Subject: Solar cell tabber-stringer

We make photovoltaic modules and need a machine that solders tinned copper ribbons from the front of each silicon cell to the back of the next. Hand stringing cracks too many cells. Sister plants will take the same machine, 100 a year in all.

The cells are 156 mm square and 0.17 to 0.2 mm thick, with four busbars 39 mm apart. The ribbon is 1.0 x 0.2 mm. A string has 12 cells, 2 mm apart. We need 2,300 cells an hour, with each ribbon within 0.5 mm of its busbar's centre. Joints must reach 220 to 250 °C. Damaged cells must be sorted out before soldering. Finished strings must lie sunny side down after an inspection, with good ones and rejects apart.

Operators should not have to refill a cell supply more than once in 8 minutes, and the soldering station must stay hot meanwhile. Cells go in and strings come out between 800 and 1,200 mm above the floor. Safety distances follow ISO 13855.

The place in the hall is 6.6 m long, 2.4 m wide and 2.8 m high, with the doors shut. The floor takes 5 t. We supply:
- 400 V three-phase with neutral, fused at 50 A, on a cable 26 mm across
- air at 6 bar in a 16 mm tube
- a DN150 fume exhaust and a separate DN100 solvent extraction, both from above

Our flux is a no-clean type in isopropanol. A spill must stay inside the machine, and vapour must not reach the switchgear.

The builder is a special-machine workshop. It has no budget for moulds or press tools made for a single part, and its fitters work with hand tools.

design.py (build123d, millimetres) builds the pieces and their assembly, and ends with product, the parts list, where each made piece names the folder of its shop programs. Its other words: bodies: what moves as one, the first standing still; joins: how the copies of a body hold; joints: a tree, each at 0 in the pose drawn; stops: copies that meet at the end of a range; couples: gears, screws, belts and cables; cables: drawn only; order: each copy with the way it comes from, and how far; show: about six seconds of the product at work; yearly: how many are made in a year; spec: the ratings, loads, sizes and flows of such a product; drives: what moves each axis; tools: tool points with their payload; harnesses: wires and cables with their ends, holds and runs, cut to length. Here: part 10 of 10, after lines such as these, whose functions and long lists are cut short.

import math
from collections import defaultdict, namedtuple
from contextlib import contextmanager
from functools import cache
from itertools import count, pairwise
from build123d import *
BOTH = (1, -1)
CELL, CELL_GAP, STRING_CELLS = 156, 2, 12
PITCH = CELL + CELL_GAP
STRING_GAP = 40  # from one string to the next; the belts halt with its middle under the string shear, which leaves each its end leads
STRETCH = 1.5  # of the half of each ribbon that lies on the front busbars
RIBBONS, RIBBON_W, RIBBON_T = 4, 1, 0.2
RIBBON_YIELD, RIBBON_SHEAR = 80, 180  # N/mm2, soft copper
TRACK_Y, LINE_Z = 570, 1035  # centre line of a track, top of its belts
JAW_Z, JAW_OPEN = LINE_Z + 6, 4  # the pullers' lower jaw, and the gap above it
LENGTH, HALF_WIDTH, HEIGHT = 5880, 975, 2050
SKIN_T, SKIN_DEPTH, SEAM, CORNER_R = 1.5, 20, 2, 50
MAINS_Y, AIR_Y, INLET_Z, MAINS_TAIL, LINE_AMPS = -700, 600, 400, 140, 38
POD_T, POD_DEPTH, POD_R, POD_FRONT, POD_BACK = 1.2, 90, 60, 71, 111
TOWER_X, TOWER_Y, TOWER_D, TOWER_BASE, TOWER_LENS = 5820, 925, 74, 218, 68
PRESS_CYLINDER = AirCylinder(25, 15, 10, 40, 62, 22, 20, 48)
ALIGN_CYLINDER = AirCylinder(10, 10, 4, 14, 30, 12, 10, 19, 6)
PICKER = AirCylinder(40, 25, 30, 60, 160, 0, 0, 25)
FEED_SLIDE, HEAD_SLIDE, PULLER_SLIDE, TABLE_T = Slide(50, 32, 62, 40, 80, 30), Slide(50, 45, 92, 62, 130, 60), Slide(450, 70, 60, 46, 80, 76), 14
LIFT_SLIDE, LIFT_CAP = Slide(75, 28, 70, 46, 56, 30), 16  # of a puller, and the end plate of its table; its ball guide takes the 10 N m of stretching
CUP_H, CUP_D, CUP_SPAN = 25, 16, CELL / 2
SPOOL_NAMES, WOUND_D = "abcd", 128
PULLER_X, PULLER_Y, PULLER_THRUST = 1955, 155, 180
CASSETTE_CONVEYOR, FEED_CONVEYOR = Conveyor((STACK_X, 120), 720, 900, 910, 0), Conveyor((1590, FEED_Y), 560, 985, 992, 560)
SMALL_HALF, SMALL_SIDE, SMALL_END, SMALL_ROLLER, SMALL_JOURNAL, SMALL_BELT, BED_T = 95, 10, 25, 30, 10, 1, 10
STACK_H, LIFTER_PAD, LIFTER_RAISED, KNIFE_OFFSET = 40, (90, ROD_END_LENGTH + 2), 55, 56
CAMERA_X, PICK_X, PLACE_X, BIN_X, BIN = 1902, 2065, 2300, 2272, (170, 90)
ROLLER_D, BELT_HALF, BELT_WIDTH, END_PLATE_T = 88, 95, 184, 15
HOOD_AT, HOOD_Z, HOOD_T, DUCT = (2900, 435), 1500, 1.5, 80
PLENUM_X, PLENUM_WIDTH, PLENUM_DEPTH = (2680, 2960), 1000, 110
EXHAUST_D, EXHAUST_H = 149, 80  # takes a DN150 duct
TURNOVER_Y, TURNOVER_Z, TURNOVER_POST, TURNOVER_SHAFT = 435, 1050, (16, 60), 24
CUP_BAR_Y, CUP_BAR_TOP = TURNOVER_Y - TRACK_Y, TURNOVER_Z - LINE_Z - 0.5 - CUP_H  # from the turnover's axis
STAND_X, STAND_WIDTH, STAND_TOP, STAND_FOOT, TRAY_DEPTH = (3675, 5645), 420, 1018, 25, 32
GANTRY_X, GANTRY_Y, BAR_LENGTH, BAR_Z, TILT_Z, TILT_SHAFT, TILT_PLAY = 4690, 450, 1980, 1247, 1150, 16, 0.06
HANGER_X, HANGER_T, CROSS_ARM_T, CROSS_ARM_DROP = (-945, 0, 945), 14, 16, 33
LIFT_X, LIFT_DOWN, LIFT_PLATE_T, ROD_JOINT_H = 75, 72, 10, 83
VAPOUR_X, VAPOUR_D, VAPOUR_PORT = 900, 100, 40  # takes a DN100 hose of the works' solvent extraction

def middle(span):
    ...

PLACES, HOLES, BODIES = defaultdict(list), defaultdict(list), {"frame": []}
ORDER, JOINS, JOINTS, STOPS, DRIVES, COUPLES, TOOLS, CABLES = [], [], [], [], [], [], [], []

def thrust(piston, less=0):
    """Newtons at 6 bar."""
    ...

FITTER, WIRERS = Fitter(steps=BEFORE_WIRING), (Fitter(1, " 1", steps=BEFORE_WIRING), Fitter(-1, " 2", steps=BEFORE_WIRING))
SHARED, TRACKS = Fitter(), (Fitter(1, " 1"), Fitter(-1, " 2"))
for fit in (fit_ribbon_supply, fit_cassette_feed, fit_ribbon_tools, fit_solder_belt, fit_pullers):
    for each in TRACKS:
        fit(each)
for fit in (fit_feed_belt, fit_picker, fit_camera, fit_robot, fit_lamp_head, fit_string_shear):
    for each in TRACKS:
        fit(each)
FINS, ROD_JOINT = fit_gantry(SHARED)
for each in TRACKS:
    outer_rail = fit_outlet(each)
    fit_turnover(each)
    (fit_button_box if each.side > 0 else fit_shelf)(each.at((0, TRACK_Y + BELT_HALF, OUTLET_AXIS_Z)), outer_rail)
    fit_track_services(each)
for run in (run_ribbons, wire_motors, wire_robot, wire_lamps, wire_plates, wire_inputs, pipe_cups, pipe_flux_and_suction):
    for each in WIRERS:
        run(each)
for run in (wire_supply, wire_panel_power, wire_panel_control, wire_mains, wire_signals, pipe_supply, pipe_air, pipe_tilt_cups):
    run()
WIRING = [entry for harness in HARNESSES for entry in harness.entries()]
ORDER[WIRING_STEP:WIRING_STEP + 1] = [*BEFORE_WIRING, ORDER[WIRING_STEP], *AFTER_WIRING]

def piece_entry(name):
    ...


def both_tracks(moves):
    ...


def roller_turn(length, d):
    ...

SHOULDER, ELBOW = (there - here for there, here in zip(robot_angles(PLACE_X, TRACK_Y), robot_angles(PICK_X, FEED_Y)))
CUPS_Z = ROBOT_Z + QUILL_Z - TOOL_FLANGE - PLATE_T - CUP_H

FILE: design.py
SHUT, INDEX = PRESS_CYLINDER.stroke, roller_turn(PITCH + STRING_GAP, ROLLER_D)
HAND_OVER = TURNOVER_Z + CUP_BAR_TOP + CUP_H + 0.5 - (TILT_Z - CROSS_ARM_DROP - CUP_H)

product = {
    "name": "Two-track solar cell tabber-stringer",
    "yearly": 100,
    "pieces": {name: piece_entry(name) for name in PLACES},
    "bodies": BODIES,
    "joins": JOINS,
    "joints": JOINTS,
    "stops": STOPS,
    "couples": COUPLES,
    "drives": DRIVES,
    "tools": TOOLS,
    # Supplies. Each cable holds all its cores: both leads and, above 48 V, the earth. Screens are earthed at the drives and the controller.
    #   400 V 3 N PE, fused at 50 A in the works: gland, isolator, terminal row.
    #   Earth: terminal row to a screw of its own on each bay's frame, and to studs on both backplates and the flux bund; to each door by its stay.
    #   400/230 V, switched: terminal row, two safety contactors in series, first busbar of the breaker row. Each track has a breaker for its lamp controller (25 A),
    #     heater relay (20 A), servo drive (16 A) and robot controller (10 A); the blower has three poles (3 A) and the 48 V unit one (6 A).
    #   230 V, unswitched: terminal row, second busbar; one breaker of 6 A for the 24 V unit, one for the filter fans and the hood fans.
    #   48 V, 20 A: a 10 A output to each stepper drive. 24 V, 20 A, each output fused: 4 A to controller, computer, safety relay, servo drives and valve islands,
    #     6 A to the interface boards, 2 A to cameras, screen and work light.
    # Loads of each track, from its own backplate through its own tray; what both tracks share reaches the other side through a cross tray or the floor duct:
    #   stepper drive: four spool motors, cassette and feed motor, turnover motor and its brake.
    #   servo drive: lifter and its brake, two pullers and their limit switches, soldering belt, outlet belt, and the traverse (track 1) or the gantry's lift and its brake (track 2).
    #   robot controller: the robot's four motors and its brake.
    #   heater relay: three zones fused at 10 A, two cartridges each, 4 A a cartridge in the heater box. Lamp controller: four lamps in parallel, 6.3 A each in the lamp terminals.
    #   interface board: four dancer switches, cassette, stack, string end and traverse limit sensor, push buttons, flux heater, flux pump and level switch, back light, ring light, signal tower.
    #   controller: pyrometers and thermocouples; by bus the drives and the valve island, which takes the gantry's ejector and the position switches of the track's cylinders. Computer: camera and touch screen.
    #   safety relay, two channels, three circuits:
    #     six stop buttons, both lamp cut-outs and the switches of eleven cabinet catches brake the drives, then drop both contactors and the dump valve;
    #     six guard interlocks stay locked until the joint under the lamps is finished, then hold drives, robots, lamps and dump valve off; plates, blower and ejectors stay on for a change of cassettes;
    #     three light curtains brake only gantry, turnovers and outlet belts, within 0.05 s, and bar the string shears; soldering waits at its next step.
    # Air, 6 bar: service unit, tube 12 to each valve island and another, never dumped, to its ejectors, tubes 4 to the cylinders, the air knife and the cups, tube 8 to the tilt shaft.
    #   Energy chains take the tubes and cables to the pullers and to the gantry.
    # Suction: blower, hose 25 to each suction box and each lamp head. Flux: pump, tube 6 to the tray, tube 10 back to the tank.
    "harnesses": WIRING,
    "cables": CABLES,
    "order": ORDER,
    "show": [
        # A cell is picked, the outer pullers lift, and the gantry clears the turnover bars
        {"move": {"traverse": -GANTRY_Y, "gantry lift": 170,
                  **both_tracks({"robot quill": FEED_CONVEYOR.top + 1 - CUPS_Z, "picker lift": -PICKER.stroke, "lamp head": HEAD_SLIDE.stroke, "outer puller lift": LIFT_SLIDE.stroke,
                                 "stretch clamp": SHUT, "ribbon feed": FEED_SLIDE.stroke, "aligner": ALIGN_CYLINDER.stroke})}, "seconds": 1},
        # The puller grips the new ends and stretches them against the shut clamp
        {"move": both_tracks({"inner puller jaw": JAW_OPEN - RIBBON_T}), "seconds": 0.1},
        {"move": both_tracks({"inner puller": STRETCH}), "seconds": 0.1},
        # The belts index by one cell and the gap that ends a string
        {"move": both_tracks({"robot quill": 0, "picker lift": 0, "stretch clamp": 0, "ribbon feed": 0, "aligner": 0,
                              "outer puller": -PULLER_SLIDE.stroke + 60, "solder belt": INDEX, "outlet belt": INDEX, "turnover": 90}), "seconds": 0.8},
        # The robot lays the cell; the turnover bars take the finished strings
        {"move": both_tracks({"robot shoulder": SHOULDER, "robot elbow": ELBOW, "robot wrist": -SHOULDER - ELBOW, "picker swing": 180, "turnover": 180, "lamp head": 0, "string shear": SHUT,
                              "feed belt": roller_turn(PICK_X - CAMERA_X, SMALL_ROLLER)}), "seconds": 0.8},
        {"move": both_tracks({"robot quill": LINE_Z + 1 - CUPS_Z, "string shear": 0}), "seconds": 0.3},
        {"move": both_tracks({"robot quill": 0, "turnover": 150, "lifter": -STACK_H}), "seconds": 0.3},
        {"move": both_tracks({"robot shoulder": 0, "robot elbow": 0, "robot wrist": 0, "turnover": 90, "cassette belt": 360}), "seconds": 0.5},
        # Ribbons are drawn and cut; the gantry takes a string, shows it and lays it in a tray
        {"move": {"traverse": TURNOVER_Y + CUP_BAR_Y - GANTRY_Y,
                  **both_tracks({"inner puller": 2 * PITCH, "turnover": 0, "lifter": 0, **{f"spool {n}": 280 for n in SPOOL_NAMES}, **{f"dancer {n}": 25 for n in SPOOL_NAMES}})}, "seconds": 0.8},
        {"move": {"gantry lift": HAND_OVER, **both_tracks({"stretch clamp": SHUT, **{f"dancer {n}": 0 for n in SPOOL_NAMES}})}, "seconds": 0.6},
        {"move": both_tracks({"ribbon shear": SHUT}), "seconds": 0.2},
        {"move": {"gantry lift": 100, **both_tracks({"ribbon shear": 0, "inner puller": PULLER_SLIDE.stroke})}, "seconds": 0.5},
        {"move": {"traverse": -STAND_WIDTH / 4 - GANTRY_Y, "viewing tilt": 90, **both_tracks({"inner puller jaw": 0, "outer puller": -PULLER_SLIDE.stroke})}, "seconds": 1},
        {"move": {"viewing tilt": 0, "gantry lift": 0, **both_tracks({"outer puller lift": 0})}, "seconds": 0.8},
        {"move": {"gantry lift": -LIFT_DOWN}, "seconds": 0.3},
    ],
    "spec": {"size": [LENGTH, 2 * (HALF_WIDTH + POD_DEPTH), HEIGHT + TOWER_BASE + 3 * TOWER_LENS], "grams": 4100000, "volts": 400, "watts": 26000, "bar": 6,
             "wafer": CELL, "range_c": [80, 250], "meets": ["no-clean flux in isopropanol"],
             "wetted": [f"Flux {name}-{i + 1}" for name in ("tank", "tray") for i in range(len(TRACKS))],
             "work": [{"drive": joint, "by": by, "out": joint, "travel": travel, "newtons": round(RIBBONS * RIBBON_W * RIBBON_T * stress), "rated": rated}
                      for joint, by, travel, stress, rated in (("ribbon shear 1", "fluid", SHUT, RIBBON_SHEAR, thrust(PRESS_CYLINDER.bore)),
                                                               ("inner puller 1", "motor", PULLER_SLIDE.stroke, RIBBON_YIELD, PULLER_THRUST))],
             "loads": [{"on": "Spool arbor-1", "newtons": 150}],
             "hot": {f"{name}-{i + 1}": celsius for name, celsius in (("Flux heater", 50), ("Cartridge heater", 180)) for i in range(len(PLACES[name]))},
             "flows": [{"of": "air", "bar": 0.002, "in": [HOOD_AT[0], s * HOOD_AT[1], HOOD_Z + 10], "out": [middle(PLENUM_X), 0, HEIGHT + EXHAUST_H - 5], "bore": 30} for s in BOTH],
             "mates": [["Exhaust spigot-1", "DN150 duct", [middle(PLENUM_X), 0, HEIGHT + EXHAUST_H], [0, 0, 1]],
                       ["Vapour duct-1", "DN100 duct", [VAPOUR_X, 0, HEIGHT + EXHAUST_H], [0, 0, 1]],
                       ["Air service unit-1", "push-in 16", [SKIN_T - 24, AIR_Y, INLET_Z], [-1, 0, 0]], ["Cassette-1", "solar cell 156"],
                       ["DIN rail-1", "DIN rail"], ["Suction bar-1", "T-slot 8"], ["Foot pad-1", "M20"]]},
}
